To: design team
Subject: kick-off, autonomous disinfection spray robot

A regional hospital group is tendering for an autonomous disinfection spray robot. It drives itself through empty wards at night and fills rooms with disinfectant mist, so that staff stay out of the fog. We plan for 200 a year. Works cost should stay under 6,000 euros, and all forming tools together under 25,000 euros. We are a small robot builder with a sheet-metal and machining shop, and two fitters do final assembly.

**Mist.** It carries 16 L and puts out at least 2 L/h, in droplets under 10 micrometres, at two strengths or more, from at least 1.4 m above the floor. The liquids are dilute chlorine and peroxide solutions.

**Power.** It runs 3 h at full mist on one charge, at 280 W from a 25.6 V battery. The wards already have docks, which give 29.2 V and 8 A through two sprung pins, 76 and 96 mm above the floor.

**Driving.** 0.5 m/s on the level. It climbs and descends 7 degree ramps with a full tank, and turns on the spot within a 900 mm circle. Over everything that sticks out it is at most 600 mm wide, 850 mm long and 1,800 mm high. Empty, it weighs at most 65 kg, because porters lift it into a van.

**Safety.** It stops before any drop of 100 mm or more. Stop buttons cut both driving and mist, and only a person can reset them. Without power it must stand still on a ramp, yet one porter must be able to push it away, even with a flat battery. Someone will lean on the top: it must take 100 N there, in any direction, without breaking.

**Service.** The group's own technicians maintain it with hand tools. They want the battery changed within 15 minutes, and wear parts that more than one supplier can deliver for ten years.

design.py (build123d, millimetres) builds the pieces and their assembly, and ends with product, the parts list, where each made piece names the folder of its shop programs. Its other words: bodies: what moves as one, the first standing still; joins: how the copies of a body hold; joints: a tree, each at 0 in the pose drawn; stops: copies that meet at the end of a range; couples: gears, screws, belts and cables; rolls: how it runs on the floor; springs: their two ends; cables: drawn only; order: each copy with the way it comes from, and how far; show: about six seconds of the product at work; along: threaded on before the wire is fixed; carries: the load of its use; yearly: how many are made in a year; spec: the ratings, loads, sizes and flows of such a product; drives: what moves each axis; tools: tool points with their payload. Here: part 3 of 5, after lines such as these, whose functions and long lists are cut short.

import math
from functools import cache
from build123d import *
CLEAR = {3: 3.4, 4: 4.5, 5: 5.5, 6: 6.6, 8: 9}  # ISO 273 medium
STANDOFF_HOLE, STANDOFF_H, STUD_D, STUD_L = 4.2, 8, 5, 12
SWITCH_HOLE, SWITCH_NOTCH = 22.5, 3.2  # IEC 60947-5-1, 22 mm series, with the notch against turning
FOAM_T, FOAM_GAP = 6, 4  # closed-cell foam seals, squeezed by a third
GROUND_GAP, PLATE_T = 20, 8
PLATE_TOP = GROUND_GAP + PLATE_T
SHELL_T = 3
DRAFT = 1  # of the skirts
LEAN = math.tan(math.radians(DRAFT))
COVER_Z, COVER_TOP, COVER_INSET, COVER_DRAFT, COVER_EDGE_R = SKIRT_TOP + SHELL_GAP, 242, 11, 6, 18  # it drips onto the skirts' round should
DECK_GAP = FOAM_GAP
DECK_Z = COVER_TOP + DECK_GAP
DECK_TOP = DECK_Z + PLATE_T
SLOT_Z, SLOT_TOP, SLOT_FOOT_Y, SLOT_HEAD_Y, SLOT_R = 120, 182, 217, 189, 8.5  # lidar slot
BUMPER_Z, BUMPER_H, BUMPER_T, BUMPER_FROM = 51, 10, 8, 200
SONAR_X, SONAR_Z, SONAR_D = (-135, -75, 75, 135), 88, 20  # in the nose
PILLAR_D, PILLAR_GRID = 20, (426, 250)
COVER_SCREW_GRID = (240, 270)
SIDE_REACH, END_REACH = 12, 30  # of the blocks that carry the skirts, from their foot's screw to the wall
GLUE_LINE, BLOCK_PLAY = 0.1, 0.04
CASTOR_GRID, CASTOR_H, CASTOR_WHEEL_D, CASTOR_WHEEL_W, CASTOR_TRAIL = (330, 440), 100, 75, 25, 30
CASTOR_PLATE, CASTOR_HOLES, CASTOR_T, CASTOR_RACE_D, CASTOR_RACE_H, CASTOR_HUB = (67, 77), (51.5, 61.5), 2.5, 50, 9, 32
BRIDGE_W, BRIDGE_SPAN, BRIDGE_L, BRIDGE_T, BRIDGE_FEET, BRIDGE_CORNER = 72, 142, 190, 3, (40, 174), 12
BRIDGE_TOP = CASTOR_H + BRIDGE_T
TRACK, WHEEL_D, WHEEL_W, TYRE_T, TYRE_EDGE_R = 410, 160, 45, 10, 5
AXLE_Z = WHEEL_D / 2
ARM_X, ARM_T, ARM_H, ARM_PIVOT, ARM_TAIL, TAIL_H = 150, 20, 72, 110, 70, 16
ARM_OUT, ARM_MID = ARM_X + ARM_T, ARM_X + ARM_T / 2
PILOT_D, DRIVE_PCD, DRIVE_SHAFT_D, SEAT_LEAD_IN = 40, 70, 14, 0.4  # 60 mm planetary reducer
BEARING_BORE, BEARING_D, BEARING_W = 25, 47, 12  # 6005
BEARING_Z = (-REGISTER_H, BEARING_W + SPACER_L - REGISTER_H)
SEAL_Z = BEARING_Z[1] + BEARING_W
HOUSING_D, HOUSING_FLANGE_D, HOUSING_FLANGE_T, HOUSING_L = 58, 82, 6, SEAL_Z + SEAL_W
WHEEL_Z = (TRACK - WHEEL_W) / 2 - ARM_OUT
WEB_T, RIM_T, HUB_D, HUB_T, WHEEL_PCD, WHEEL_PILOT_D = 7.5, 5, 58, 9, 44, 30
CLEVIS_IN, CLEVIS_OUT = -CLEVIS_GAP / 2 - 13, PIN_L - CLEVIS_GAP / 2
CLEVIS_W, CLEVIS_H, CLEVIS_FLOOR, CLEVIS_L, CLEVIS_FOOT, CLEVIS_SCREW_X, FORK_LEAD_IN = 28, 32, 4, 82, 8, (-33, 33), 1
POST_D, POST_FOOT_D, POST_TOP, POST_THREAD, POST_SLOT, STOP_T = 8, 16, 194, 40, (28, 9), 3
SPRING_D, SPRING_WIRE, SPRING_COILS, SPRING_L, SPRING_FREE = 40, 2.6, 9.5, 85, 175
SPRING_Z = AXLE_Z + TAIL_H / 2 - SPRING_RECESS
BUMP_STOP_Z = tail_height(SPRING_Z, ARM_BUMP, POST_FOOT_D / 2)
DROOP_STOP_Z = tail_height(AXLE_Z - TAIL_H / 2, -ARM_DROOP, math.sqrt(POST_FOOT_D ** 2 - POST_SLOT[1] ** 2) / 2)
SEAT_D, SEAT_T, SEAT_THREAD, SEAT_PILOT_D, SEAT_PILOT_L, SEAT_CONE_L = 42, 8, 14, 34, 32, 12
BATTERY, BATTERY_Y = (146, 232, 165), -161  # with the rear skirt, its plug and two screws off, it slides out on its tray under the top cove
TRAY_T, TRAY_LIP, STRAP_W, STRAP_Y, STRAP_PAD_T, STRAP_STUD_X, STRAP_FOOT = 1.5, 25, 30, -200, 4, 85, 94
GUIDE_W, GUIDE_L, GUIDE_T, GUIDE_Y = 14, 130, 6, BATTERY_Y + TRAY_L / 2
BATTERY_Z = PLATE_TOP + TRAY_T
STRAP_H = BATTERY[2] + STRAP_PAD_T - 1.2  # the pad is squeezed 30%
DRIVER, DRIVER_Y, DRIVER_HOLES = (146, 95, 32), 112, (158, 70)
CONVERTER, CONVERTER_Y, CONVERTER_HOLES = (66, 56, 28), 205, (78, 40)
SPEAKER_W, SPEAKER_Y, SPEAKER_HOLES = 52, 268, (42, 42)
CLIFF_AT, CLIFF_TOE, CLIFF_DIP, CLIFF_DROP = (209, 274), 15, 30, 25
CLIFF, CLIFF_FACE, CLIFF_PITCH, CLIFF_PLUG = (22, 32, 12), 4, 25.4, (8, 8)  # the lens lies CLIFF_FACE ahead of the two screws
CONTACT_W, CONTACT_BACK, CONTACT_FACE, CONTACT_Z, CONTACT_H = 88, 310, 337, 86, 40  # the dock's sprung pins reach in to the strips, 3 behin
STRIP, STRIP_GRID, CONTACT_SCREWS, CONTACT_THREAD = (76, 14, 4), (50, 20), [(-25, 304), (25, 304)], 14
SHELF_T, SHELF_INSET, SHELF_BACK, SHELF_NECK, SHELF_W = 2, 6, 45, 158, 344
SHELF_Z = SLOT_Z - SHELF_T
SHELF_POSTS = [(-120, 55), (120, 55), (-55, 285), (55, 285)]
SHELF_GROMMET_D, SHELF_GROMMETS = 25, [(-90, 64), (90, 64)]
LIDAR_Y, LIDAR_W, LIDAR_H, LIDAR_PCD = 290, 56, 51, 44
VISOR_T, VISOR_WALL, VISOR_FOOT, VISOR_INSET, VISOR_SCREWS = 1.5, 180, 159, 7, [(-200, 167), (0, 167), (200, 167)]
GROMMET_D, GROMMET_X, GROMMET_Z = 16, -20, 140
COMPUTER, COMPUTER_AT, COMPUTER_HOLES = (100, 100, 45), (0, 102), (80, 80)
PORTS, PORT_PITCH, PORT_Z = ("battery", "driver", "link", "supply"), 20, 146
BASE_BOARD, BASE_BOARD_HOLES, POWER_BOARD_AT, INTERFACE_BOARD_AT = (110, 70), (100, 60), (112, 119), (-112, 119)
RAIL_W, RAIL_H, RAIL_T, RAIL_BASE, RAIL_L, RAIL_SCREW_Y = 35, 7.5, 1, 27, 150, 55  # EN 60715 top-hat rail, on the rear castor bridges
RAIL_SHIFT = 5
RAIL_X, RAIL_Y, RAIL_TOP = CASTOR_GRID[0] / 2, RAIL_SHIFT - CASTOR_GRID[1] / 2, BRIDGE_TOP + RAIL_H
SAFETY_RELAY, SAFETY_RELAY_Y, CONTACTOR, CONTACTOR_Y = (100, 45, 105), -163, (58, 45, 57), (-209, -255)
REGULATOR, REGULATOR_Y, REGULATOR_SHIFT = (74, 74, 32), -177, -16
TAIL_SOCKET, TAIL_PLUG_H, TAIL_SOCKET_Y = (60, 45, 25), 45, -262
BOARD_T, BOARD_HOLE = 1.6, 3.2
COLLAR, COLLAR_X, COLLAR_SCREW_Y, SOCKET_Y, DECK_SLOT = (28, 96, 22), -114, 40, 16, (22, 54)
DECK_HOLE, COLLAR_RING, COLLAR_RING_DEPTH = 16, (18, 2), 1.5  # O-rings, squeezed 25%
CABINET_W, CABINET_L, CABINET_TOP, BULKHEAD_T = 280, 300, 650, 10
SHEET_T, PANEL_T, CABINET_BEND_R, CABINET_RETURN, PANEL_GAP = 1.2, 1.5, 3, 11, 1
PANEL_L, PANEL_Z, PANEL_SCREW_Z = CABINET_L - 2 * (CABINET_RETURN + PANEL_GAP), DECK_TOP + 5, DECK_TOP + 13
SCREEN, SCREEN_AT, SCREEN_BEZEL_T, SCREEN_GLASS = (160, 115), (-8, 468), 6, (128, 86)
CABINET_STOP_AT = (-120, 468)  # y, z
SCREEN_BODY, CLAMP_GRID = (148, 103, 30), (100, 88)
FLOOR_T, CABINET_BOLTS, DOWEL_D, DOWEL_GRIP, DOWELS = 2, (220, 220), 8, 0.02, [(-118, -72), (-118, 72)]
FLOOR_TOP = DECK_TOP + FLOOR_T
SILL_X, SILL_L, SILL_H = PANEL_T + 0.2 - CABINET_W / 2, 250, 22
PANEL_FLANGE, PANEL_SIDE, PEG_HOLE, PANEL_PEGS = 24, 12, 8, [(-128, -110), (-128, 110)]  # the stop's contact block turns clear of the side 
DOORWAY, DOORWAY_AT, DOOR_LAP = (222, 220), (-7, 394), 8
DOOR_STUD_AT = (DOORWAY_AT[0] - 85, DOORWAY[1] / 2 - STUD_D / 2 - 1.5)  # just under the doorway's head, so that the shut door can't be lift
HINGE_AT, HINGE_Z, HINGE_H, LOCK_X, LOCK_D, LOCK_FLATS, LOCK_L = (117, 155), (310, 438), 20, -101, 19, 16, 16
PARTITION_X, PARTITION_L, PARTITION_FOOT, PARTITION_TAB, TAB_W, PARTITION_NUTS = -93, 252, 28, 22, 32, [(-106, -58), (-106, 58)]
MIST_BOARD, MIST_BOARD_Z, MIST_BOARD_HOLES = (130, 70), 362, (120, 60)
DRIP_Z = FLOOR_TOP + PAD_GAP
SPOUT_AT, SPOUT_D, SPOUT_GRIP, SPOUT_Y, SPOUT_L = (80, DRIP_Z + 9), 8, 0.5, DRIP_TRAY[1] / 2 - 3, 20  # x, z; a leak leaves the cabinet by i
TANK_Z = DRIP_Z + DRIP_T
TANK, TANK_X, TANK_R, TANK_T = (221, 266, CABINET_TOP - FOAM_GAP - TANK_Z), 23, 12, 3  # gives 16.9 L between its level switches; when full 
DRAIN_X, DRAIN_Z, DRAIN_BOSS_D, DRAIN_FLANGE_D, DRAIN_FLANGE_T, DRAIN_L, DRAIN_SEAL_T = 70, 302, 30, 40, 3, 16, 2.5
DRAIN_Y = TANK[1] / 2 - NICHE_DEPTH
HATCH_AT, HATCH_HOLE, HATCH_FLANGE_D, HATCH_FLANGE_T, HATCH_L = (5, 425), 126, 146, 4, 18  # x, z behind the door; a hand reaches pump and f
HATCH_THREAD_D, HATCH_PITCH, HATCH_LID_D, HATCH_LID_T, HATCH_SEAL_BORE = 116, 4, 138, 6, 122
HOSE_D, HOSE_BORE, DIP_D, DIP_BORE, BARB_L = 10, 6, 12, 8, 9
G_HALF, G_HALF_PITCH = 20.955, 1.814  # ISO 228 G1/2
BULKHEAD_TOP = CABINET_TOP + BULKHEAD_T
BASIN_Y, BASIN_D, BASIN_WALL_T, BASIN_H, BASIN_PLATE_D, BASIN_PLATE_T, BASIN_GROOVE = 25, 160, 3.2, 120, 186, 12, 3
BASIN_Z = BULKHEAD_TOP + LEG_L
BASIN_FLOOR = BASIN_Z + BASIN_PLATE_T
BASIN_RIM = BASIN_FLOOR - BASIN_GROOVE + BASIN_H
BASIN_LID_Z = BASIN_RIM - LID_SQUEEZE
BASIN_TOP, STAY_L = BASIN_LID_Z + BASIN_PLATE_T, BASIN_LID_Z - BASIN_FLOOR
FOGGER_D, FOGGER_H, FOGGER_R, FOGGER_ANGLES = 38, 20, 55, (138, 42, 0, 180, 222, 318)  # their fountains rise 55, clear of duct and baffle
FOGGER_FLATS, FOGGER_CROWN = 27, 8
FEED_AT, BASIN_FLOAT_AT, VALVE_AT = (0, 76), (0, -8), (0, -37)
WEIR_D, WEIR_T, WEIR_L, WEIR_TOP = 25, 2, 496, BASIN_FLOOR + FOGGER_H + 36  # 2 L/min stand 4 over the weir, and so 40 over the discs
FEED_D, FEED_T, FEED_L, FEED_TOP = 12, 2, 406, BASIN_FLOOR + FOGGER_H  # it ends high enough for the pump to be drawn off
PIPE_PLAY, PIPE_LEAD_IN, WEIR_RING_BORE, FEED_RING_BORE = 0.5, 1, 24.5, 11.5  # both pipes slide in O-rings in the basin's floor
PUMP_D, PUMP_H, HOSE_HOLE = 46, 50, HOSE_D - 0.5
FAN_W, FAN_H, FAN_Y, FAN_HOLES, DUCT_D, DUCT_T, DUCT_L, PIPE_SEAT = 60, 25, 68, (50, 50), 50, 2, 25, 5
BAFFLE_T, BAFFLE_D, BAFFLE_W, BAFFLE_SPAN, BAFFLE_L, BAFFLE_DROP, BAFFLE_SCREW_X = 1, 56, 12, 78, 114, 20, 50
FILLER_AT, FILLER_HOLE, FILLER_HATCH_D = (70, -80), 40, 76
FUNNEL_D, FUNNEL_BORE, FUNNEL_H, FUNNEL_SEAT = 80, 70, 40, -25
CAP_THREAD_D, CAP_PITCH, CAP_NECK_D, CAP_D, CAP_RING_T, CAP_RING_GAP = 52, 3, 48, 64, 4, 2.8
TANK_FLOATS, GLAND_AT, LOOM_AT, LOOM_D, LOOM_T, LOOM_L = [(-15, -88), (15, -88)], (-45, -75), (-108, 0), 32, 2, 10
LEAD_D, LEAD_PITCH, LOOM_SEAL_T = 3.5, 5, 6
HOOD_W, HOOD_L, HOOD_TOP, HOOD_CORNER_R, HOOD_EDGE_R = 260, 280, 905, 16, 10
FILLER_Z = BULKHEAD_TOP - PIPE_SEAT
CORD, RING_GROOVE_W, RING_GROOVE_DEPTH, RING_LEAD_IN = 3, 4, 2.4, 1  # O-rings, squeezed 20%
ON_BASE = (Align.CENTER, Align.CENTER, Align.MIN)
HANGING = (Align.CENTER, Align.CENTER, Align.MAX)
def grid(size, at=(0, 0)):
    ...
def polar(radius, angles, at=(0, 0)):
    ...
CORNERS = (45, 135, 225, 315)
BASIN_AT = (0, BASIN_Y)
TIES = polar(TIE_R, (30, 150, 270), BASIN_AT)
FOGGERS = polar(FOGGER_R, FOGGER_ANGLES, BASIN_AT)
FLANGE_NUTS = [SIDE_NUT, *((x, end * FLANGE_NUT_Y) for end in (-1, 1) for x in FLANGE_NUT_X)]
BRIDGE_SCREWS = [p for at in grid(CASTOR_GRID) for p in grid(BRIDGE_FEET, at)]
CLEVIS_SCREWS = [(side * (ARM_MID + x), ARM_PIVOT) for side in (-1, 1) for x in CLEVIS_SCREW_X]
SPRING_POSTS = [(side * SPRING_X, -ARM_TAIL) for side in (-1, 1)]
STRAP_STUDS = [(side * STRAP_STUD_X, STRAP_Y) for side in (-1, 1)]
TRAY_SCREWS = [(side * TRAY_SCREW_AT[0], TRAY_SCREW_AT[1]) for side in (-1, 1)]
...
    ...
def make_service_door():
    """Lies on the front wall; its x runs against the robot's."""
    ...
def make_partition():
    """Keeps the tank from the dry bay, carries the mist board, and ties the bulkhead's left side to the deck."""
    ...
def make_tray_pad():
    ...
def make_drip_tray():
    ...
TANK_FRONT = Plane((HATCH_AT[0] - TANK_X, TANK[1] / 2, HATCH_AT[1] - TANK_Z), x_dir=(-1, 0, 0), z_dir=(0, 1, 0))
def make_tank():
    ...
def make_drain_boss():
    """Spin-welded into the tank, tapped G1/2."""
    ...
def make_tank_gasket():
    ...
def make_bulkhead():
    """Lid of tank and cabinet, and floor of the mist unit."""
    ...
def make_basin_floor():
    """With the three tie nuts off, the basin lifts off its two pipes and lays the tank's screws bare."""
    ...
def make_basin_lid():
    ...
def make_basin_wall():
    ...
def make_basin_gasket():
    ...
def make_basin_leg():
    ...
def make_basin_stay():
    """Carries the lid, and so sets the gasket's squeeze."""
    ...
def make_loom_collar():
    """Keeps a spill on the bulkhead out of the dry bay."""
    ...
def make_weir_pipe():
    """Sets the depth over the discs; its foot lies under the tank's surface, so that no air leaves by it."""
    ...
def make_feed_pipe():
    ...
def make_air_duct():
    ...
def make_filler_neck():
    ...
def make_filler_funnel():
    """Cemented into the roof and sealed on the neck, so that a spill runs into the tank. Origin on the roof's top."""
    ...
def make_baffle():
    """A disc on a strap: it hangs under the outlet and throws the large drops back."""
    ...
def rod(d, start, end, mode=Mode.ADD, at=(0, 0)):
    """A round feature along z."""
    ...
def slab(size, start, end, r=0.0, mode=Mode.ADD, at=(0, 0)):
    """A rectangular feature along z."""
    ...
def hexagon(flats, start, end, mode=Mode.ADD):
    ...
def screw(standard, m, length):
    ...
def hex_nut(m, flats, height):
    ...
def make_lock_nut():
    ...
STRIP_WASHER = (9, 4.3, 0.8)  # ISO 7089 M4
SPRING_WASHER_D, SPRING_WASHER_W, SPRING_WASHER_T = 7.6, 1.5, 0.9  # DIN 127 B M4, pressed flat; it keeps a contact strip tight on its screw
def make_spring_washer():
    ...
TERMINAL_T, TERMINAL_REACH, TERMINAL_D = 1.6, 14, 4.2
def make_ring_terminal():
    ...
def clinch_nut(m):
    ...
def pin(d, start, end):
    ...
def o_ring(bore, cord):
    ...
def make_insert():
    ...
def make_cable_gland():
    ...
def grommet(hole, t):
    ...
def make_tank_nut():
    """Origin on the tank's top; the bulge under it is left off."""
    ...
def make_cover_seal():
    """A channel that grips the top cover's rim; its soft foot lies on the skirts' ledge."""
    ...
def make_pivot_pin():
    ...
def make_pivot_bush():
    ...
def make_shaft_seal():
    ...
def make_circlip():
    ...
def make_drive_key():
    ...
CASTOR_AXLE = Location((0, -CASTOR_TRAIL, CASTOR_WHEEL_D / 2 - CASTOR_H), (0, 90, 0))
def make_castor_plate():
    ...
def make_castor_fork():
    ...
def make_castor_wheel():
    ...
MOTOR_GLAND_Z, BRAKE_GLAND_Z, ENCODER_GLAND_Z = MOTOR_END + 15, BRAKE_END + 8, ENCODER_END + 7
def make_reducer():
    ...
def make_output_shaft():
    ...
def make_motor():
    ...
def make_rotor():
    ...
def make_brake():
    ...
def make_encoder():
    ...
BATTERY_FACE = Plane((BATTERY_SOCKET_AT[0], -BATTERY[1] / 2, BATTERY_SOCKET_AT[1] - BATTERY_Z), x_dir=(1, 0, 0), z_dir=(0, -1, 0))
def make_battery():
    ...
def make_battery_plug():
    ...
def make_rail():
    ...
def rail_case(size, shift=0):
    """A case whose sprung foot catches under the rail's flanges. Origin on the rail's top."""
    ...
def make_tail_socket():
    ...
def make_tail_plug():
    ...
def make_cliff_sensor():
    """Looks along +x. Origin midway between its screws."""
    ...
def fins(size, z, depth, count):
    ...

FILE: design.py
def flanged_case(size, hole_grid, count):
    with BuildPart() as part:
        slab(size, 0, size[2], 3)
        slab((hole_grid[0] + 12, size[1]), 0, 3, 3)
        fins((size[0] - 10, size[1]), size[2], 6, count)
        holes(grid(hole_grid), CLEAR[4], plane=top(3))
    return part.part


DRIVER_PLUG_H, DRIVER_SIDE_Y = 15, 8
DRIVER_PLUGS = {"supply": (54, DRIVER[1] / 2), "release": (54, -DRIVER[1] / 2), "CAN": (-45, DRIVER[1] / 2), **{f"motor {s}": (s * DRIVER[0] / 2, DRIVER_SIDE_Y) for s in (-1, 1)}}
DRIVER_SOCKET, DRIVER_TOP_PLUG_H = (9, 9, 15), DRIVER[2] + 3
DRIVER_TOP_PLUGS = [(s * (ARM_X + z), ARM_PIVOT - DRIVER_Y) for s in (-1, 1) for z in (BRAKE_GLAND_Z, ENCODER_GLAND_Z)]  # brakes and encoders, over the arms' pivot axis


def make_motor_driver():
    with BuildPart() as part:
        add(flanged_case(DRIVER, DRIVER_HOLES, 12))
        with Locations([(*at, DRIVER_PLUG_H - 3) for at in DRIVER_PLUGS.values()]):  # sockets
            Box(*DRIVER_SOCKET)
        with Locations([(*at, DRIVER_TOP_PLUG_H) for at in DRIVER_TOP_PLUGS]):
            Box(*DRIVER_SOCKET, align=HANGING)
    return part.part


def make_converter():
    return flanged_case(CONVERTER, CONVERTER_HOLES, 6)


def make_computer():
    with BuildPart() as part:
        slab(COMPUTER, 0, COMPUTER[2], 4)
        fins((COMPUTER[0] - 10, COMPUTER[1]), COMPUTER[2], 10, 9)
        for y in (-35, 35):  # Wi-Fi aerials
            rod(7, COMPUTER[2], COMPUTER[2] + 55, at=(5.5 - COMPUTER[0] / 2, y))
        with Locations([(COMPUTER[0] / 2 - PORT_PITCH * k, -COMPUTER[1] / 2, PORT_Z - SLOT_Z) for k in range(1, len(PORTS) + 1)]):  # sockets
            Box(PORT_PITCH - 5, 5, 10)
        holes(grid(COMPUTER_HOLES), 3, 8, underside())
    return part.part


def make_lidar():
    with BuildPart() as part:
        slab((LIDAR_W, LIDAR_W), 0, 22, 6)
        revolve(half_section([(0, 22), (52, 22), (52, 26), (48, 27), (45, LIDAR_H - 5), (48, LIDAR_H - 5), (48, LIDAR_H, 1.5), (0, LIDAR_H)]), Axis.Z)
        holes(flip(LIDAR_SCREWS), 3, 8, underside())
    return part.part


def make_speaker():
    with BuildPart() as part:
        slab((SPEAKER_W, SPEAKER_W), 0, 2, 5)
        revolve(half_section([(0, 2), (46, 2), (28, 14), (36, 14), (36, 26, 1), (0, 26)]), Axis.Z)
        revolve(half_section([(0, 0), (43, 0), (16, 10), (0, 8)]), Axis.Z, mode=Mode.SUBTRACT)
        holes(grid(SPEAKER_HOLES), CLEAR[3], plane=top(2))
    return part.part


SHELF_POST_L = SHELF_Z - PLATE_TOP


def make_shelf_post():
    with BuildPart() as part:
        hexagon(10, 0, SHELF_POST_L)
        for end in (underside(), top(SHELF_POST_L)):
            holes([(0, 0)], 5, 15, end)
    return part.part


SONAR_L = 20


def make_sonar():
    """A parking sensor in its rubber sleeve, whose barb catches behind the skirt."""
    barb = -SHELL_T - 0.2
    return turned([(0, -SONAR_L), (SONAR_D - 3, -SONAR_L), (SONAR_D - 1, 3 * barb), (SONAR_D + 1.5, barb), (SONAR_D, barb), (SONAR_D, 0), (SONAR_D + 4, 0), (SONAR_D + 4, 2, 1), (0, 2)])


def make_bumper():
    inset = (BUMPER_Z - PLATE_TOP) * LEAN
    with BuildPart() as part:
        extrude(plan(inset - BUMPER_T), BUMPER_H, taper=DRAFT)
        fillet(part.edges().group_by(Axis.Z)[0] + part.edges().group_by(Axis.Z)[-1], 3)
        extrude(plan(inset - GLUE_LINE), BUMPER_H, taper=DRAFT, mode=Mode.SUBTRACT)
        split(bisect_by=Plane((0, BUMPER_FROM, 0), z_dir=(0, 1, 0)))
    return part.part


def make_deck_socket():
    with BuildPart() as part:
        hexagon(19, 0, 4)
        rod(16, -12, 0)
        rod(12, 4, 14)
        rod(8, 6, 14, Mode.SUBTRACT)
    return part.part


PLUG_Z, PLUG_REACH = 27, 24


def make_deck_plug():
    with BuildPart() as part:
        rod(16, 4, 18)
        rod(14, 18, PLUG_Z + 7)
        with Locations(Location((0, 0, PLUG_Z), (-90, 0, 0))):
            Cylinder(6, PLUG_REACH, align=ON_BASE)
        rod(12, 4, 14.5, Mode.SUBTRACT)
    return part.part


# ---------------------------------------------------------------- switches and screen; origin on the panel's face

BARREL_D, BARREL_L, STEM_D, STOP_TRAVEL, SWITCH_COLLAR_D, SWITCH_COLLAR_H = 22, 13, 14, 5, 29.5, 8
MAIN_PLATE, MAIN_PLATE_T, MAIN_KNOB_D, MAIN_KNOB_H = (64, 64), 5, 56, 28
CONTACT_BLOCK, MAIN_BLOCK, RELEASE_BLOCK = (28, 40, 42), (50, 50, 44), (24, 24, 42)
BUTTON_D, BUTTON_T, BUTTON_TRAVEL = 22.5, 2.5, 4


def barrel(face_h, stem_room):
    rod(BARREL_D, -BARREL_L, 0)
    rod(SWITCH_NOTCH - 0.3, -1.1, 0, at=(0, BARREL_D / 2))
    rod(STEM_D + 0.2, 2 - BARREL_L, face_h, Mode.SUBTRACT)
    rod(STEM_D + 3, -3.9 - stem_room, -1.9, Mode.SUBTRACT)


def stem(end):
    rod(STEM_D, -3.8, end)
    rod(STEM_D + 2.6, -3.8, -1.9)


@cache
def switch_body(stem_room):
    with BuildPart() as part:
        rod(SWITCH_COLLAR_D, 0, SWITCH_COLLAR_H)
        chamfer(part.edges().group_by(Axis.Z)[-1], 1)
        barrel(SWITCH_COLLAR_H, stem_room)
    return part.part


def mushroom(d):
    foot = SWITCH_COLLAR_H + STOP_TRAVEL
    with BuildPart() as part:
        rod(d, foot, foot + 15)
        fillet(part.edges().group_by(Axis.Z)[-1], 6)
        stem(foot)
    return part.part


def make_key_plug():
    with BuildPart() as part:
        rod(20, SWITCH_COLLAR_H + 0.1, SWITCH_COLLAR_H + 1.5)
        stem(SWITCH_COLLAR_H + 1)
        slab((1.5, 8), 0, SWITCH_COLLAR_H + 1.5, mode=Mode.SUBTRACT)  # keyway; the key comes out in both positions
    return part.part


def make_button_body():
    with BuildPart() as part:
        add(switch_body(BUTTON_TRAVEL))
        rod(BUTTON_D + 0.3, SWITCH_COLLAR_H - BUTTON_T - BUTTON_TRAVEL, SWITCH_COLLAR_H, Mode.SUBTRACT)
    return part.part


def make_button_head():
    """Flush with its collar, so that nothing presses it in passing."""
    with BuildPart() as part:
        rod(BUTTON_D, SWITCH_COLLAR_H - BUTTON_T, SWITCH_COLLAR_H)
        stem(SWITCH_COLLAR_H - BUTTON_T)
    return part.part


CORD_SOCKET_L = 36


def make_cord_socket():
    """With its sprung cap shut."""
    with BuildPart() as part:
        rod(SWITCH_COLLAR_D, 0, 2)
        rod(SWITCH_COLLAR_D - 2, 2, SWITCH_COLLAR_H)
        rod(BARREL_D, -BARREL_L, 0)
        rod(BARREL_D - 3, -CORD_SOCKET_L, -BARREL_L)
        rod(SWITCH_NOTCH - 0.3, -1.4, 0, at=(0, BARREL_D / 2))
    return part.part


def make_main_switch_plate():
    with BuildPart() as part:
        slab(MAIN_PLATE, 0, MAIN_PLATE_T, 4)
        barrel(MAIN_PLATE_T, 0)
    return part.part


def make_main_switch_knob():
    face = MAIN_PLATE_T + MAIN_KNOB_H
    with BuildPart() as part:
        rod(MAIN_KNOB_D, MAIN_PLATE_T + 0.1, face - 8)
        fillet(part.edges().group_by(Axis.Z)[-1], 4)
        slab((14, MAIN_KNOB_D - 10), face - 8, face, 5)
        stem(MAIN_PLATE_T + 1)
    return part.part


@cache
def contact_carrier(size):
    """Screws onto the barrel behind the panel, and so holds the switch."""
    with BuildPart() as part:
        rod(29, -12, 0)
        slab(size, -size[2], -12, 2)
        rod(BARREL_D, -BARREL_L - 1, 0, Mode.SUBTRACT)
    return part.part


def make_screen():
    with BuildPart() as part:
        slab(SCREEN, 0, SCREEN_BEZEL_T, 4)
        chamfer(part.edges().group_by(Axis.Z)[-1], 1.5)
        slab(SCREEN_BODY, -SCREEN_BODY[2], 0, 2)
        slab(SCREEN_GLASS, SCREEN_BEZEL_T - 2, SCREEN_BEZEL_T, mode=Mode.SUBTRACT)
        holes(grid(CLAMP_GRID), 3, 8, underside(-SCREEN_BODY[2]))
    return part.part


def make_screen_glass():
    with BuildPart() as part:
        slab(SCREEN_GLASS, SCREEN_BEZEL_T - 2, SCREEN_BEZEL_T - 1)
    return part.part


def make_screen_clamp():
    """Lies on the screen's back, with its leg on the panel."""
    edge = (SCREEN_BODY[1] - CLAMP_GRID[1]) / 2 + 1
    with BuildPart() as part:
        extrude(folded(Plane.YZ, [(edge, SCREEN_BODY[2] - PANEL_T), (edge, 0), (-6, 0)], 2, 0.5), 6, both=True)
        holes([(0, 0)], CLEAR[3])
    return part.part


# ---------------------------------------------------------------- door fittings

def hinge_leaf(reach, face, start):
    with BuildPart() as part:
        rod(8, start, start + HINGE_H)
        slab((abs(reach), 2), start, start + HINGE_H, at=(reach / 2, face + 1 - HINGE_AT[1]))
    return part.part


def make_frame_leaf():
    with BuildPart() as part:
        add(hinge_leaf(16, CABINET_L / 2, 0))
        rod(4, 0, 2 * HINGE_H - 2)
    return part.part


def make_door_leaf():
    with BuildPart() as part:
        add(hinge_leaf(-22, CABINET_L / 2 + SHEET_T, HINGE_H + 0.05))
        rod(4.08, 0, 2 * HINGE_H + 2, Mode.SUBTRACT)
    return part.part


def make_lock_barrel():
    with BuildPart() as part:
        revolve(half_section([(13.1, -LOCK_L), (LOCK_D, -LOCK_L), (LOCK_D, 0), (23, 0), (23, 2.5, 1), (15.2, 2.5), (15.2, 0), (13.1, 0)]), Axis.Z)
        for s in (-1, 1):
            slab((LOCK_D, 4), -LOCK_L, 0, mode=Mode.SUBTRACT, at=(0, s * (LOCK_FLATS / 2 + 2)))
    return part.part


def make_lock_plug():
    with BuildPart() as part:
        rod(13, -LOCK_L - 0.2, 0.05)
        rod(15, 0.05, 2.5)
        slab((1.5, 8), -6, 2.5, mode=Mode.SUBTRACT)  # keyway
        holes([(0, 0)], 5, 7, underside(-LOCK_L - 0.2))
    return part.part


def make_lock_cam():
    """Cranked to bear behind the doorway's edge, with its captive screw."""
    root = -LOCK_L - 0.2
    with BuildPart() as part:
        crank = [(28, -2 * SHEET_T), (13, -2 * SHEET_T), (13, root), (-7, root)]
        extrude(folded(Plane.XZ, crank, 2, 0.5), 7, both=True)
        rod(5, root, root + 6)
        rod(9, root - 2, root - 4)
    return part.part


# ---------------------------------------------------------------- wet units

def hose_barb(root, hose_bore=HOSE_BORE):
    """Points to -z."""
    bore, tip = hose_bore - 2, root - BARB_L
    return [(bore, tip), (hose_bore - 0.5, tip), (hose_bore + 1, tip + 4), (hose_bore, tip + 4), (hose_bore, root), (bore, root)]


COUPLING_L, DIP_R, DIP_DROP = 16, 15, DRAIN_Z - TANK_Z - TANK_T - 3

def make_drain_coupling():
    with BuildPart() as part:
        rod(28, 0, 1.5)
        hexagon(24, 1.5, 6.5)
        rod(G_HALF, -COUPLING_L, 0)
        rod(18, 6.5, 10)
        rod(10, 1, 10, Mode.SUBTRACT)
        revolve(half_section(hose_barb(-COUPLING_L, 1.05 * DIP_BORE)), Axis.Z)
    return part.part


def make_hatch_neck():
    """Spin-welded into the tank. Origin on the tank's face."""
    end = HATCH_FLANGE_T - HATCH_L
    return turned([(HATCH_THREAD_D, end), (HATCH_HOLE - 0.2, end, 1), (HATCH_HOLE - 0.2, 0), (HATCH_FLANGE_D, 0), (HATCH_FLANGE_D, HATCH_FLANGE_T, 0.5), (HATCH_THREAD_D, HATCH_FLANGE_T)])


HATCH_LID_L = HATCH_L - 2


def make_hatch_lid():
    """Dished, with a bar for the hand; it seats on the neck's face, and its groove sets the O-ring's squeeze."""
    dish, floor = HATCH_THREAD_D - 12, 4 - HATCH_LID_L
    with BuildPart() as part:
        revolve(half_section([(0, -HATCH_LID_L), (HATCH_THREAD_D, -HATCH_LID_L, 1.5), (HATCH_THREAD_D, 0), (HATCH_LID_D, 0), (HATCH_LID_D, HATCH_LID_T, 1.5),
                              (dish, HATCH_LID_T, 1), (dish, floor), (0, floor)]), Axis.Z)
        slab((dish + 4, 8), floor, HATCH_LID_T)
        add(tube(HATCH_SEAL_BORE + CORD + RING_GROOVE_W, HATCH_SEAL_BORE + CORD - RING_GROOVE_W, RING_GROOVE_DEPTH), mode=Mode.SUBTRACT)
    return part.part


def make_dip_hose():
    """A moulded elbow that reaches from the coupling to the tank's floor, so that a drain hose siphons the tank empty."""
    with BuildPart() as part:
        with BuildLine(Plane.YZ) as way:
            FilletPolyline((0, 0), (0, -BARB_L - DIP_R - 2), (-DIP_DROP, -BARB_L - DIP_R - 2), radius=DIP_R)
        with BuildSketch():
            Circle(DIP_D / 2)
            Circle(DIP_BORE / 2, mode=Mode.SUBTRACT)
        sweep(path=way.line)
    return part.part


def make_loom_seal():
    """Slit to each hole, so that it closes round the leads."""
    with BuildPart() as part:
        rod(LOOM_D - 2 * LOOM_T + 1, 0, LOOM_SEAL_T)
        holes(LOOM_WAYS, LEAD_D, plane=top(LOOM_SEAL_T))
    return part.part


PUMP_SOCKET = 18


def make_pump():
    """Hangs on the feed pipe by the collet of its push-in outlet; origin at the pipe's end."""
    with BuildPart() as part:
        revolve(half_section([(0, 2 - PUMP_H), (PUMP_D, 2 - PUMP_H, 2), (PUMP_D, -2, 3), (20, -2), (20, PUMP_SOCKET - 3), (17, PUMP_SOCKET - 3), (17, PUMP_SOCKET), (0, PUMP_SOCKET)]), Axis.Z)
        rod(FEED_D - 0.1, 0, PUMP_SOCKET, Mode.SUBTRACT)
        rod(FEED_D - 2 * FEED_T, -PUMP_H, 0, Mode.SUBTRACT)
    return part.part


def make_fogger():
    """A 20 mm disc potted with its oscillator. Its lead plugs into the stem, and a socket spanner takes it out from above by its crown."""
    rim = FOGGER_H + 2
    with BuildPart() as part:
        revolve(half_section([(0, -BASIN_PLATE_T - 3), (16, -BASIN_PLATE_T - 3, 1), (16, 0), (FOGGER_D, 0), (FOGGER_D, rim - FOGGER_CROWN, 1.5), (0, rim - FOGGER_CROWN)]), Axis.Z)
        hexagon(FOGGER_FLATS, rim - FOGGER_CROWN, rim)
        revolve(half_section([(0, FOGGER_H), (20, FOGGER_H), (24, rim), (0, rim)]), Axis.Z, mode=Mode.SUBTRACT)
    return part.part


FLOAT_D, FLOAT_H, FLOAT_THREAD = 22, 22, 14
FLOAT_L = {"low": 360, "high": 35, "basin": 62}


def float_switch(length):
    with BuildPart() as part:
        hexagon(14, -5, 0)
        rod(10, 0, FLOAT_THREAD)
        rod(8, -length, -5)
        rod(FLOAT_D, 4 - length, 4 + FLOAT_H - length)
    return part.part


VALVE_D, VALVE_H, VALVE_THREAD, RETURN_HOSE_L = 24, 28, 11, 38


def make_return_valve():
    """With its hose pulled off, it unscrews and comes out between basin and bulkhead."""
    return turned([*hose_barb(-VALVE_H)[:-1], (VALVE_D, -VALVE_H, 1), (VALVE_D, 0, 1), (10, 0), (10, VALVE_THREAD), (4, VALVE_THREAD)])


def make_fan_frame():
    with BuildPart() as part:
        slab((FAN_W, FAN_W), 0, FAN_H, 4)
        rod(FAN_W - 3, 0, FAN_H, Mode.SUBTRACT)
        rod(26, 0, 3)
        for struts in ((FAN_W - 2, 2.5), (2.5, FAN_W - 2)):
            slab(struts, 0, 2)
        rod(6, 3, 16)
        holes(grid(FAN_HOLES), CLEAR[4], plane=top(FAN_H))
    return part.part


def make_fan_rotor():
    with BuildPart() as part:
        rod(26, 3.3, FAN_H - 1)
        with Locations((0, 0, 14)):
            with PolarLocations(19, 7):
                Box(15, 20, 1, rotation=(50, 0, 0))
        rod(6.1, 3, 16.2, Mode.SUBTRACT)
    return part.part


# ---------------------------------------------------------------- places

def at(places, z, shape):
    return [Pos(*p, z) * shape for p in places]


def inverted(places, z, shape):
    return [Pos(*p, z) * Rot(180, 0, 0) * shape for p in places]


def on_axles(shape, z=0.0, places=((0, 0),), turn=0):
    """On the left and then the right drive; z runs outward from the arm's outer face."""
    return [Pos(side * ARM_OUT, 0, AXLE_Z) * Rot(0, side * 90, 0) * Pos(*p, z) * Rot(turn, 0, 0) * shape for side in (-1, 1) for p in places]


def on_pivots(shape, z, turn=0):
    return [Pos(0, ARM_PIVOT, -ARM_DROP) * placed for placed in on_axles(shape, z, turn=turn)]


def on_face(face, shape, z=0.0, places=((0, 0),), turn=0):
    return [face.location * Pos(*p, z) * Rot(turn, 0, 0) * shape for p in places]


# Every screw in metal goes in with medium thread locker, unless it lies against ABS; threads in the wet PVC plates get PTFE sealant.
# Block, skirt, cover and hood screws lie against ABS: they are bought with a nylon patch, and go in dry.
FASTENERS = {  # standard, thread, length
    "Bridge screw": ("ISO4762", 6, 10), "Castor screw": ("ISO7380", 6, 12), "Pillar screw": ("ISO10642", 8, 20), "Deck screw": ("ISO10642", 8, 20),
    "Post screw": ("ISO10642", 5, 16), "Clevis screw": ("ISO4762", 6, 16), "Drive screw": ("ISO4762", 5, 35), "Wheel screw": ("ISO4762", 5, 16),
    "Tray screw": ("ISO4762", 5, 10), "Guide screw": ("ISO7380", 4, 14), "Rail screw": ("ISO7380", 4, 6), "Case screw": ("ISO4762", 4, 10), "Speaker screw": ("ISO4762", 3, 8), "Contact screw": ("ISO10642", 5, 20),
    "Strip screw": ("ISO10642", 4, 45), "Standoff screw": ("ISO10642", 5, 20), "Shelf screw": ("ISO7380", 5, 12), "Unit screw": ("ISO7380", 3, 8),
    "Visor screw": ("ISO7380", 4, 8), "Board screw": ("ISO7380", 3, 8), "Block screw": ("ISO10642", 4, 16), "Skirt screw": ("ISO7380", 4, 12), "Cover screw": ("ISO7380", 4, 12),
    "Sensor screw": ("ISO4762", 3, 16), "Collar screw": ("ISO4762", 4, 30), "Cabinet screw": ("ISO7380", 6, 10), "Partition screw": ("ISO7380", 6, 12), "Clamp screw": ("ISO7380", 3, 8), "Bulkhead screw": ("ISO10642", 4, 16),
    "Baffle screw": ("ISO7380", 4, 12), "Fan screw": ("ISO4762", 4, 35), "Hood screw": ("ISO10642", 6, 25), "Socket screw": ("ISO4762", 4, 25),
    "Hood post screw": ("ISO4762", 6, 20), "Peg screw": ("ISO4762", 4, 8), "Panel screw": ("ISO7380", 4, 8),
    "Tank screw": ("ISO7380", 4, 20), "Mast set screw": ("ISO4026", 5, 16), "Head set screw": ("ISO4026", 3, 6)}
S = {name: screw(*size) for name, size in FASTENERS.items()}

CASTORS = grid(CASTOR_GRID)
CASTOR_SCREWS = [p for place in CASTORS for p in grid(CASTOR_HOLES, place)]
SKIRT_FIXINGS = skirt_fixings(1) + skirt_fixings(-1)
RAILS = [(side * RAIL_X, RAIL_Y) for side in (-1, 1)]
BATTERY_SOCKET_FACE = Plane(Pos(0, BATTERY_Y, BATTERY_Z) * BATTERY_FACE.location)
STRIP_FACE = Plane((0, CONTACT_FACE, CONTACT_Z), x_dir=(-1, 0, 0), z_dir=(0, 1, 0))
MAIN_FACE, BASE_STOP_FACE, KEY_FACE, RESET_FACE, CORD_FACE = SWITCH_FACES
BLOCK_FACES = [Plane(place * block_face(reach).location) for places, reach in ((SIDE_BLOCKS, SIDE_REACH), (END_BLOCKS, END_REACH)) for place in places]
CLIFF_FACES = [Plane(place * Plane.YZ.location * Pos(0, -CLIFF_DROP, CLIFF[2] / 2) * Rot(0, 0, -side * CLIFF_DIP)) for side, place in zip((-1, 1), CLIFF_BRACKETS)]
CLIFF_SENSORS = [face.location * Rot(0, turn, 0) for face, turn in zip(CLIFF_FACES, (180, 0))]
HATCH_FACE = Plane(Pos(TANK_X, 0, TANK_Z) * TANK_FRONT.location)
CABINET_STOP_FACE = CABINET_LEFT.shift_origin((-CABINET_W / 2, *CABINET_STOP_AT))
SCREEN_FACE = CABINET_LEFT.shift_origin((-CABINET_W / 2, *SCREEN_AT))
DOOR_FACE = CABINET_FRONT.shift_origin((DOORWAY_AT[0], CABINET_L / 2, DOORWAY_AT[1]))
LOCK_FACE = CABINET_FRONT.shift_origin((LOCK_X, CABINET_L / 2, DOORWAY_AT[1])).offset(SHEET_T)
DRAIN_FACE = Plane((DRAIN_X, DRAIN_Y, DRAIN_Z), x_dir=(-1, 0, 0), z_dir=(0, 1, 0))
PARTITION_FACE = Plane((PARTITION_X, 0, MIST_BOARD_Z), x_dir=(0, -1, 0), z_dir=(-1, 0, 0))
BEHIND_BOW = -SHELL_T - 0.1
COLLAR_TOP, CAP_SEAT_Z = DECK_TOP + COLLAR[2], HOOD_TOP + FUNNEL_SEAT + CAP_RING_GAP
TIE_L = 210
SPRING_WASHER_Z = CONTACT_BACK - CONTACT_FACE - STRIP_WASHER[2]
STRIP_NUT_Z = SPRING_WASHER_Z - SPRING_WASHER_T
STUDS, STUD_NUT_Z = grid(STRIP_GRID)[::2], STRIP_NUT_Z - 3.2  # the two strip screws that carry a terminal
SILL_FACE = Plane.YZ.offset(SILL_X + FLOOR_T)

if __name__ == "__main__":
    assembly = Compound(children=[
        Pos(0, 0, GROUND_GAP) * make_base_plate(),  # Base plate-1
        *at(grid(PILLAR_GRID), PLATE_TOP, make_pillar()),  # Pillar
        *inverted(grid(PILLAR_GRID), GROUND_GAP, S["Pillar screw"]),  # Pillar screw
        *at(CASTORS, PLATE_TOP, make_castor_bridge()),  # Castor bridge
        *at(BRIDGE_SCREWS, PLATE_TOP + BRIDGE_T, S["Bridge screw"]),  # Bridge screw
        *at(CASTOR_SCREWS, BRIDGE_TOP, clinch_nut(6)),  # Castor nut
        *inverted(CASTOR_SCREWS, CASTOR_H - CASTOR_T, S["Castor screw"]),  # Castor screw
        *at(CASTORS, CASTOR_H, make_castor_plate()),  # Castor plate
        *at(CASTORS, CASTOR_H, make_castor_fork()),  # Castor fork
        *[Pos(*p, CASTOR_H) * CASTOR_AXLE * make_castor_wheel() for p in CASTORS],  # Castor wheel
        *[Pos(side * ARM_MID, ARM_PIVOT, PLATE_TOP) * Rot(0, 0, 90 - 90 * side) * make_clevis() for side in (-1, 1)],  # Clevis
        *at(CLEVIS_SCREWS, PLATE_TOP + CLEVIS_FOOT, S["Clevis screw"]),  # Clevis screw
        *on_pivots(make_pivot_pin(), CLEVIS_OUT - ARM_T / 2),  # Pivot pin
        *on_pivots(make_pivot_bush(), 0),  # Pivot bush
        *on_pivots(make_pivot_bush(), -ARM_T, 180),  # Pivot bush
        Pos(-ARM_X, 0, AXLE_Z) * Rot(0, -90, 0) * make_left_wheel_arm(),  # Left wheel arm-1
        Pos(ARM_X, 0, AXLE_Z) * Rot(0, 90, 0) * make_wheel_arm(),  # Wheel arm-1
        *on_axles(make_bearing_housing()),  # Bearing housing
        *on_axles(S["Drive screw"], HOUSING_FLANGE_T, polar(DRIVE_PCD / 2, CORNERS)),  # Drive screw
        *[ring for z in BEARING_Z for ring in on_axles(tube(BEARING_D, 32.5, BEARING_W), z)],  # Outer ring
        *[ring for z in BEARING_Z for ring in on_axles(tube(32, BEARING_BORE, BEARING_W), z)],  # Inner ring
        *on_axles(make_bearing_spacer(), BEARING_Z[0] + BEARING_W),  # Bearing spacer
        *on_axles(make_shaft_seal(), SEAL_Z),  # Shaft seal
        *on_axles(make_wheel_shaft()),  # Wheel shaft
        *on_axles(make_circlip(), CLIP_Z + 0.05),  # Circlip
        *on_axles(make_drive_key()),  # Drive key
        *on_axles(make_wheel_dish()),  # Wheel dish
        *on_axles(make_tyre()),  # Tyre
        *on_axles(S["Wheel screw"], WHEEL_Z + WHEEL_W, polar(WHEEL_PCD / 2, CORNERS)),  # Wheel screw
        *on_axles(make_reducer(), -ARM_T),  # Reducer
        *on_axles(make_output_shaft(), -ARM_T),  # Output shaft
        *on_axles(make_motor(), -ARM_T),  # Motor
        *on_axles(make_rotor(), -ARM_T),  # Rotor
        *on_axles(make_brake(), -ARM_T),  # Brake
        *on_axles(make_encoder(), -ARM_T),  # Encoder
        *at(SPRING_POSTS, PLATE_TOP, make_spring_post()),  # Spring post
        *inverted(SPRING_POSTS, GROUND_GAP, S["Post screw"]),  # Post screw
        *at(SPRING_POSTS, DROOP_STOP_Z - STOP_T, make_stop_ring()),  # Stop ring
        *at(SPRING_POSTS, BUMP_STOP_Z, make_stop_ring()),  # Stop ring
        *at(SPRING_POSTS, SPRING_Z, make_arm_spring()),  # Arm spring
        *at(SPRING_POSTS, SPRING_Z + SPRING_L, make_spring_seat()),  # Spring seat
        *at(SPRING_POSTS, SPRING_Z + SPRING_L + SEAT_T, hex_nut(8, 13, 6.8)),  # Seat nut
        Pos(0, BATTERY_Y, PLATE_TOP) * make_battery_tray(),  # Battery tray-1
        Pos(0, BATTERY_Y, BATTERY_Z) * make_battery(),  # Battery-1
        BATTERY_SOCKET_FACE.location * make_battery_plug(),  # Battery plug-1
        Pos(0, STRAP_Y, BATTERY_Z) * make_battery_strap(),  # Battery strap-1
        Pos(0, STRAP_Y, BATTERY_Z + STRAP_H - STRAP_PAD_T) * make_strap_pad(),  # Strap pad-1
        *at(STRAP_STUDS, PLATE_TOP, pin(STUD_D, 0, STUD_L)),  # Strap stud
        *at(STRAP_STUDS, BATTERY_Z + TRAY_T, make_lock_nut()),  # Strap nut
        *at(TRAY_SCREWS, BATTERY_Z, S["Tray screw"]),  # Tray screw
        Pos(0, 0, PLATE_TOP) * make_tray_guide(),  # Tray guide-1
        *at(GUIDE_SCREWS, PLATE_TOP + GUIDE_T, S["Guide screw"]),  # Guide screw
        *at(RAILS, BRIDGE_TOP, make_rail()),  # Rail
        *at([(x, y + dy - RAIL_SHIFT) for x, y in RAILS for _, dy in RAIL_SCREWS], BRIDGE_TOP + RAIL_T, S["Rail screw"]),  # Rail screw
        Pos(-RAIL_X, SAFETY_RELAY_Y, RAIL_TOP) * rail_case(SAFETY_RELAY),  # Safety relay-1
        *at([(-RAIL_X, y) for y in CONTACTOR_Y], RAIL_TOP, rail_case(CONTACTOR)),  # Contactor
        Pos(RAIL_X, REGULATOR_Y, RAIL_TOP) * rail_case(REGULATOR, REGULATOR_SHIFT),  # Mist regulator-1
        Pos(RAIL_X, TAIL_SOCKET_Y, RAIL_TOP) * make_tail_socket(),  # Tail socket-1
        Pos(RAIL_X, TAIL_SOCKET_Y, RAIL_TOP + TAIL_SOCKET[2]) * make_tail_plug(),  # Tail plug-1
        Pos(0, DRIVER_Y, PLATE_TOP) * make_motor_driver(),  # Motor driver-1
        Pos(0, CONVERTER_Y, PLATE_TOP) * make_converter(),  # Converter-1
        *at(grid(DRIVER_HOLES, (0, DRIVER_Y)) + grid(CONVERTER_HOLES, (0, CONVERTER_Y)), PLATE_TOP + 3, S["Case screw"]),  # Case screw
        Pos(0, SPEAKER_Y, PLATE_TOP) * make_speaker(),  # Speaker-1
        *at(grid(SPEAKER_HOLES, (0, SPEAKER_Y)), PLATE_TOP + 2, S["Speaker screw"]),  # Speaker screw
        Pos(0, 0, PLATE_TOP) * make_contact_block(),  # Contact block-1
        *inverted(CONTACT_SCREWS, GROUND_GAP, S["Contact screw"]),  # Contact screw
        *on_face(STRIP_FACE, make_contact_strip(), 0, [(0, s * STRIP_GRID[1] / 2) for s in (-1, 1)]),  # Contact strip
        *on_face(STRIP_FACE, S["Strip screw"], STRIP[2], grid(STRIP_GRID)),  # Strip screw
        *on_face(STRIP_FACE, tube(*STRIP_WASHER), CONTACT_BACK - CONTACT_FACE, grid(STRIP_GRID), 180),  # Strip washer
        *on_face(STRIP_FACE, make_spring_washer(), SPRING_WASHER_Z, grid(STRIP_GRID), 180),  # Spring lock washer
        *on_face(STRIP_FACE, hex_nut(4, 7, 3.2), STRIP_NUT_Z, grid(STRIP_GRID), 180),  # Strip nut
        *on_face(STRIP_FACE, make_ring_terminal(), STUD_NUT_Z, STUDS, 180),  # Ring terminal
        *on_face(STRIP_FACE, hex_nut(4, 7, 3.2), STUD_NUT_Z - TERMINAL_T, STUDS, 180),  # Strip nut
        *at(SHELF_POSTS, PLATE_TOP, make_shelf_post()),  # Shelf post
        *inverted(SHELF_POSTS, GROUND_GAP, S["Standoff screw"]),  # Standoff screw
        Pos(0, 0, SHELF_Z) * make_shelf(),  # Shelf-1
        *at(SHELF_POSTS, SLOT_Z, S["Shelf screw"]),  # Shelf screw
        *at(SHELF_GROMMETS, SHELF_Z, grommet(SHELF_GROMMET_D, SHELF_T)),  # Shelf grommet
        Pos(*COMPUTER_AT, SLOT_Z) * make_computer(),  # Computer-1
        Pos(0, LIDAR_Y, SLOT_Z) * make_lidar(),  # Lidar-1
        *inverted(grid(COMPUTER_HOLES, COMPUTER_AT) + [(x, y + LIDAR_Y) for x, y in LIDAR_SCREWS], SHELF_Z, S["Unit screw"]),  # Unit screw
        *[place * make_cliff_bracket() for place in CLIFF_BRACKETS],  # Cliff bracket
        *at(CLIFF_BRACKET_SCREWS, SLOT_Z, S["Unit screw"]),  # Unit screw
        *[place * make_cliff_sensor() for place in CLIFF_SENSORS],  # Cliff sensor
        *[placed for face in CLIFF_FACES for placed in on_face(face, S["Sensor screw"], CLIFF[2] / 2, CLIFF_SCREWS)],  # Sensor screw
        *at(BASE_BOARD_SCREWS, SHELF_Z, tube(STANDOFF_HOLE, 3, STANDOFF_H)),  # Board standoff
        Pos(*POWER_BOARD_AT, SHELF_Z + STANDOFF_H) * make_power_board(),  # Power board-1
        Pos(*INTERFACE_BOARD_AT, SHELF_Z + STANDOFF_H) * make_interface_board(),  # Interface board-1
        *at(BASE_BOARD_SCREWS, SHELF_Z + STANDOFF_H + BOARD_T, S["Board screw"]),  # Board screw
        Pos(0, 0, SLOT_Z) * make_lidar_visor(),  # Lidar visor-1
        *inverted(VISOR_SCREWS, SHELF_Z, clinch_nut(4)),  # Visor nut
        *at(VISOR_SCREWS, SLOT_Z + VISOR_T, S["Visor screw"]),  # Visor screw
        Pos(GROMMET_X, VISOR_WALL, GROMMET_Z) * Rot(90, 0, 0) * grommet(GROMMET_D, VISOR_T),  # Grommet-1
        make_front_skirt(),  # Front skirt-1
        make_rear_skirt(),  # Rear skirt-1
        *[place * make_skirt_block() for place in SIDE_BLOCKS],  # Skirt block
        *[place * make_end_block() for place in END_BLOCKS],  # End block
        *[place * Rot(180, 0, 0) * make_insert() for place in BLOCKS],  # Skirt insert
        *[face.location * make_insert() for face in BLOCK_FACES],  # Skirt insert
        *inverted(BLOCK_SCREWS, GROUND_GAP, S["Block screw"]),  # Block screw
        *[face.location * S["Skirt screw"] for face in SKIRT_FIXINGS],  # Skirt screw
        *[Pos(0, 0, BUMPER_Z) * Rot(0, 0, turn) * make_bumper() for turn in (0, 180)],  # Bumper
        *[on_bow(1, x, SONAR_Z).location * make_sonar() for x in SONAR_X],  # Sonar
        MAIN_FACE.location * make_main_switch_plate(),  # Main switch plate-1
        MAIN_FACE.location * make_main_switch_knob(),  # Main switch knob-1
        MAIN_FACE.offset(BEHIND_BOW).location * contact_carrier(MAIN_BLOCK),  # Main switch contacts-1
        BASE_STOP_FACE.location * switch_body(STOP_TRAVEL),  # Base stop body-1
        BASE_STOP_FACE.location * mushroom(30),  # Base stop head-1
        BASE_STOP_FACE.offset(BEHIND_BOW).location * contact_carrier(CONTACT_BLOCK),  # Base stop contacts-1
        KEY_FACE.location * switch_body(0),  # Key switch body-1
        KEY_FACE.location * make_key_plug(),  # Key switch plug-1
        KEY_FACE.offset(-SHELL_T).location * contact_carrier(CONTACT_BLOCK),  # Key switch contacts-1
        RESET_FACE.location * make_button_body(),  # Reset body-1
        RESET_FACE.location * make_button_head(),  # Reset head-1
        RESET_FACE.offset(-SHELL_T).location * contact_carrier(CONTACT_BLOCK),  # Reset contacts-1
        CORD_FACE.location * make_cord_socket(),  # Cord socket-1
        CORD_FACE.offset(-SHELL_T - 4).location * hex_nut(BARREL_D, 27, 4),  # Cord socket nut-1
        Pos(0, 0, COVER_Z) * make_top_cover(),  # Top cover-1
        Pos(0, 0, COVER_Z) * make_cover_seal(),  # Cover seal-1
        *at(grid(PILLAR_GRID), DECK_Z - FOAM_T, make_pillar_seal()),  # Pillar seal
        Pos(COLLAR_X, 0, DECK_Z - FOAM_T) * make_slot_seal(),  # Slot seal-1
        *at(grid(COVER_SCREW_GRID), COVER_TOP, tube(10, 4.3, DECK_GAP)),  # Cover spacer
        *inverted(grid(COVER_SCREW_GRID), COVER_TOP - SHELL_T, S["Cover screw"]),  # Cover screw
        Pos(0, 0, DECK_Z) * make_deck(),  # Deck-1
        *at(grid(PILLAR_GRID), DECK_TOP, S["Deck screw"]),  # Deck screw
        *at(DOWELS, DECK_Z, pin(DOWEL_D, 0, 14)),  # Dowel
        Pos(COLLAR_X, 0, DECK_TOP) * make_deck_collar(),  # Deck collar-1
        *at(DECK_SOCKETS, DECK_TOP + COLLAR_RING_DEPTH / 2, o_ring(*COLLAR_RING)),  # Collar ring
        *at(COLLAR_SCREWS, COLLAR_TOP, S["Collar screw"]),  # Collar screw
        Pos(*DECK_SOCKETS[0], COLLAR_TOP) * make_deck_socket(),  # Signal socket-1
        Pos(*DECK_SOCKETS[1], COLLAR_TOP) * make_deck_socket(),  # Power socket-1
        Pos(*DECK_SOCKETS[0], COLLAR_TOP) * Rot(0, 0, 180) * make_deck_plug(),  # Signal plug-1
        Pos(*DECK_SOCKETS[1], COLLAR_TOP) * make_deck_plug(),  # Power plug-1
        Pos(0, 0, DECK_TOP) * make_cabinet_floor(),  # Cabinet floor-1
        make_cabinet_shell(),  # Cabinet shell-1
        make_cabinet_front(),  # Cabinet front-1
        *inverted(FLANGE_NUTS, CABINET_TOP - SHEET_T, clinch_nut(4)),  # Flange nut
        *inverted(PARTITION_NUTS, CABINET_TOP - FLOOR_T, clinch_nut(4)),  # Flange nut
        *on_face(SILL_FACE, clinch_nut(4), 0, [(0, PANEL_SCREW_Z)]),  # Sill nut
        *at(grid(CABINET_BOLTS)[1::2], FLOOR_TOP, S["Cabinet screw"]),  # Cabinet screw
        *at(grid(CABINET_BOLTS)[::2], FLOOR_TOP + FLOOR_T, S["Partition screw"]),  # Partition screw
        DOOR_FACE.location * make_service_door(),  # Service door-1

        DOOR_FACE.location * Pos(*DOOR_STUD_AT, SHEET_T) * Rot(180, 0, 0) * pin(STUD_D, 0, STUD_L),  # Door stud-1
        *[Pos(*HINGE_AT, z) * make_frame_leaf() for z in HINGE_Z],  # Frame leaf
        *[Pos(*HINGE_AT, z) * make_door_leaf() for z in HINGE_Z],  # Door leaf
        LOCK_FACE.location * make_lock_barrel(),  # Lock barrel-1
        LOCK_FACE.location * make_lock_plug(),  # Lock plug-1
        LOCK_FACE.offset(-SHEET_T - 3).location * hex_nut(LOCK_D, 22, 3),  # Lock nut-1
        LOCK_FACE.location * make_lock_cam(),  # Lock cam-1
        RELEASE_FACE.location * make_button_body(),  # Brake release body-1
        RELEASE_FACE.location * make_button_head(),  # Brake release head-1
        RELEASE_FACE.offset(-SHEET_T).location * contact_carrier(RELEASE_BLOCK),  # Brake release contacts-1
        make_partition(),  # Partition-1
        *on_face(PARTITION_FACE, tube(STANDOFF_HOLE, 3, STANDOFF_H), 0, grid(MIST_BOARD_HOLES)),  # Board standoff
        PARTITION_FACE.offset(STANDOFF_H).location * make_mist_board(),  # Mist board-1
        *on_face(PARTITION_FACE, S["Board screw"], STANDOFF_H + BOARD_T, grid(MIST_BOARD_HOLES)),  # Board screw
        make_screen_panel(),  # Screen panel-1
        *on_face(CABINET_LEFT, S["Panel screw"], 0, [(0, PANEL_SCREW_Z)]),  # Panel screw
        SCREEN_FACE.location * make_screen(),  # Screen-1
        SCREEN_FACE.location * make_screen_glass(),  # Screen glass-1
        *[SCREEN_FACE.location * Pos(x, y, -SCREEN_BODY[2]) * Rot(0, 0, 0 if y > 0 else 180) * make_screen_clamp() for x, y in grid(CLAMP_GRID)],  # Screen clamp
        *on_face(SCREEN_FACE, S["Clamp screw"], -SCREEN_BODY[2] - 2, grid(CLAMP_GRID), 180),  # Clamp screw
        CABINET_STOP_FACE.location * switch_body(STOP_TRAVEL),  # Cabinet stop body-1
        CABINET_STOP_FACE.location * mushroom(40),  # Cabinet stop head-1
        CABINET_STOP_FACE.offset(-PANEL_T).location * contact_carrier(CONTACT_BLOCK),  # Cabinet stop contacts-1
        Pos(TANK_X, 0, FLOOR_TOP) * make_tray_pad(),  # Tray pad-1
        Pos(TANK_X, 0, DRIP_Z) * make_drip_tray(),  # Drip tray-1
        Pos(SPOUT_AT[0], SPOUT_Y, SPOUT_AT[1]) * Rot(-90, 0, 0) * tube(SPOUT_D, SPOUT_D - 3, SPOUT_L),  # Tray spout-1
        Pos(TANK_X, 0, TANK_Z) * make_tank(),  # Tank-1
        *at(TANK_SCREWS, CABINET_TOP - FOAM_GAP, make_tank_nut()),  # Tank nut
        DRAIN_FACE.location * make_drain_boss(),  # Drain boss-1
        DRAIN_FACE.offset(DRAIN_FLANGE_T).location * tube(28.6, 21.5, DRAIN_SEAL_T),  # Drain seal-1
        DRAIN_FACE.offset(DRAIN_FLANGE_T + DRAIN_SEAL_T).location * make_drain_coupling(),  # Drain coupling-1
        DRAIN_FACE.offset(DRAIN_FLANGE_T + DRAIN_SEAL_T - COUPLING_L).location * make_dip_hose(),  # Dip hose-1
        HATCH_FACE.location * make_hatch_neck(),  # Hatch neck-1
        HATCH_FACE.offset(HATCH_FLANGE_T).location * make_hatch_lid(),  # Hatch lid-1
        HATCH_FACE.offset(HATCH_FLANGE_T + RING_GROOVE_DEPTH / 2).location * o_ring(HATCH_SEAL_BORE, CORD),  # Hatch seal-1
        Pos(TANK_X, 0, CABINET_TOP - FOAM_T) * make_tank_gasket(),  # Tank gasket-1
        Pos(0, 0, CABINET_TOP) * make_bulkhead(),  # Bulkhead-1
        *at(FLANGE_NUTS + PARTITION_NUTS, BULKHEAD_TOP, S["Bulkhead screw"]),  # Bulkhead screw
        *at(TANK_SCREWS, BULKHEAD_TOP, S["Tank screw"]),  # Tank screw
        *inverted(PANEL_PEGS, CABINET_TOP, S["Peg screw"]),  # Peg screw
        Pos(*LOOM_AT, BULKHEAD_TOP - PIPE_SEAT) * make_loom_collar(),  # Loom collar-1
        Pos(*LOOM_AT, BULKHEAD_TOP - PIPE_SEAT + LOOM_L - LOOM_SEAL_T) * make_loom_seal(),  # Loom seal-1
        Pos(*TANK_FLOATS[0], CABINET_TOP) * float_switch(FLOAT_L["low"]),  # Low level switch-1
        Pos(*TANK_FLOATS[1], CABINET_TOP) * float_switch(FLOAT_L["high"]),  # High level switch-1
        Pos(*GLAND_AT, BULKHEAD_TOP) * make_cable_gland(),  # Pump gland-1
        Pos(*FEED_AT, FEED_TOP - FEED_L) * make_feed_pipe(),  # Feed pipe-1
        Pos(*FEED_AT, FEED_TOP - FEED_L) * make_pump(),  # Pump-1
        Pos(*BASIN_AT, WEIR_TOP - WEIR_L) * make_weir_pipe(),  # Weir pipe-1
        *at(TIES, CABINET_TOP + TIE_L, pin(5, -TIE_L, 0)),  # Tie rod
        *at(TIES, BULKHEAD_TOP, make_basin_leg()),  # Basin leg
        *at(TIES, BASIN_FLOOR, make_basin_stay()),  # Basin stay
        *at(TIES, BASIN_TOP, tube(10, 5.3, 1)),  # Tie washer
        *at(TIES, BASIN_TOP + 1, make_lock_nut()),  # Tie nut
        Pos(0, 0, BASIN_Z) * make_basin_floor(),  # Basin floor-1
        Pos(*BASIN_AT, BASIN_Z + BASIN_PLATE_T / 2) * o_ring(WEIR_RING_BORE, CORD),  # Weir ring-1
        Pos(*FEED_AT, BASIN_Z + BASIN_PLATE_T / 2) * o_ring(FEED_RING_BORE, CORD),  # Feed ring-1
        Pos(*BASIN_AT, BASIN_RIM - BASIN_H) * make_basin_wall(),  # Basin wall-1
        *at(FOGGERS, BASIN_FLOOR, make_fogger()),  # Fogger
        Pos(*BASIN_FLOAT_AT, BASIN_FLOOR) * Rot(180, 0, 0) * float_switch(FLOAT_L["basin"]),  # Basin level switch-1
        Pos(*VALVE_AT, BASIN_Z) * make_return_valve(),  # Return valve-1
        Pos(*VALVE_AT, BASIN_Z - VALVE_H - RETURN_HOSE_L) * tube(HOSE_D, HOSE_BORE, RETURN_HOSE_L),  # Return hose-1
        Pos(*BASIN_AT, BASIN_LID_Z) * make_basin_gasket(),  # Basin gasket-1
        Pos(0, 0, BASIN_LID_Z) * make_basin_lid(),  # Basin lid-1
        Pos(0, FAN_Y, BASIN_LID_Z + PIPE_SEAT - DUCT_L) * make_air_duct(),  # Air duct-1
        Pos(0, 0, BASIN_LID_Z) * Rot(180, 0, 0) * make_baffle(),  # Baffle-1
        *inverted(BAFFLE_SCREWS, BASIN_LID_Z - BAFFLE_T, S["Baffle screw"]),  # Baffle screw
        Pos(0, FAN_Y, BASIN_TOP) * make_fan_frame(),  # Fan frame-1
        Pos(0, FAN_Y, BASIN_TOP) * make_fan_rotor(),  # Fan rotor-1
        *at(grid(FAN_HOLES, (0, FAN_Y)), BASIN_TOP + FAN_H, S["Fan screw"]),  # Fan screw
        Pos(*FILLER_AT, FILLER_Z) * make_filler_neck(),  # Filler neck-1
        Pos(*FILLER_AT, HOOD_TOP) * make_filler_funnel(),  # Filler funnel-1
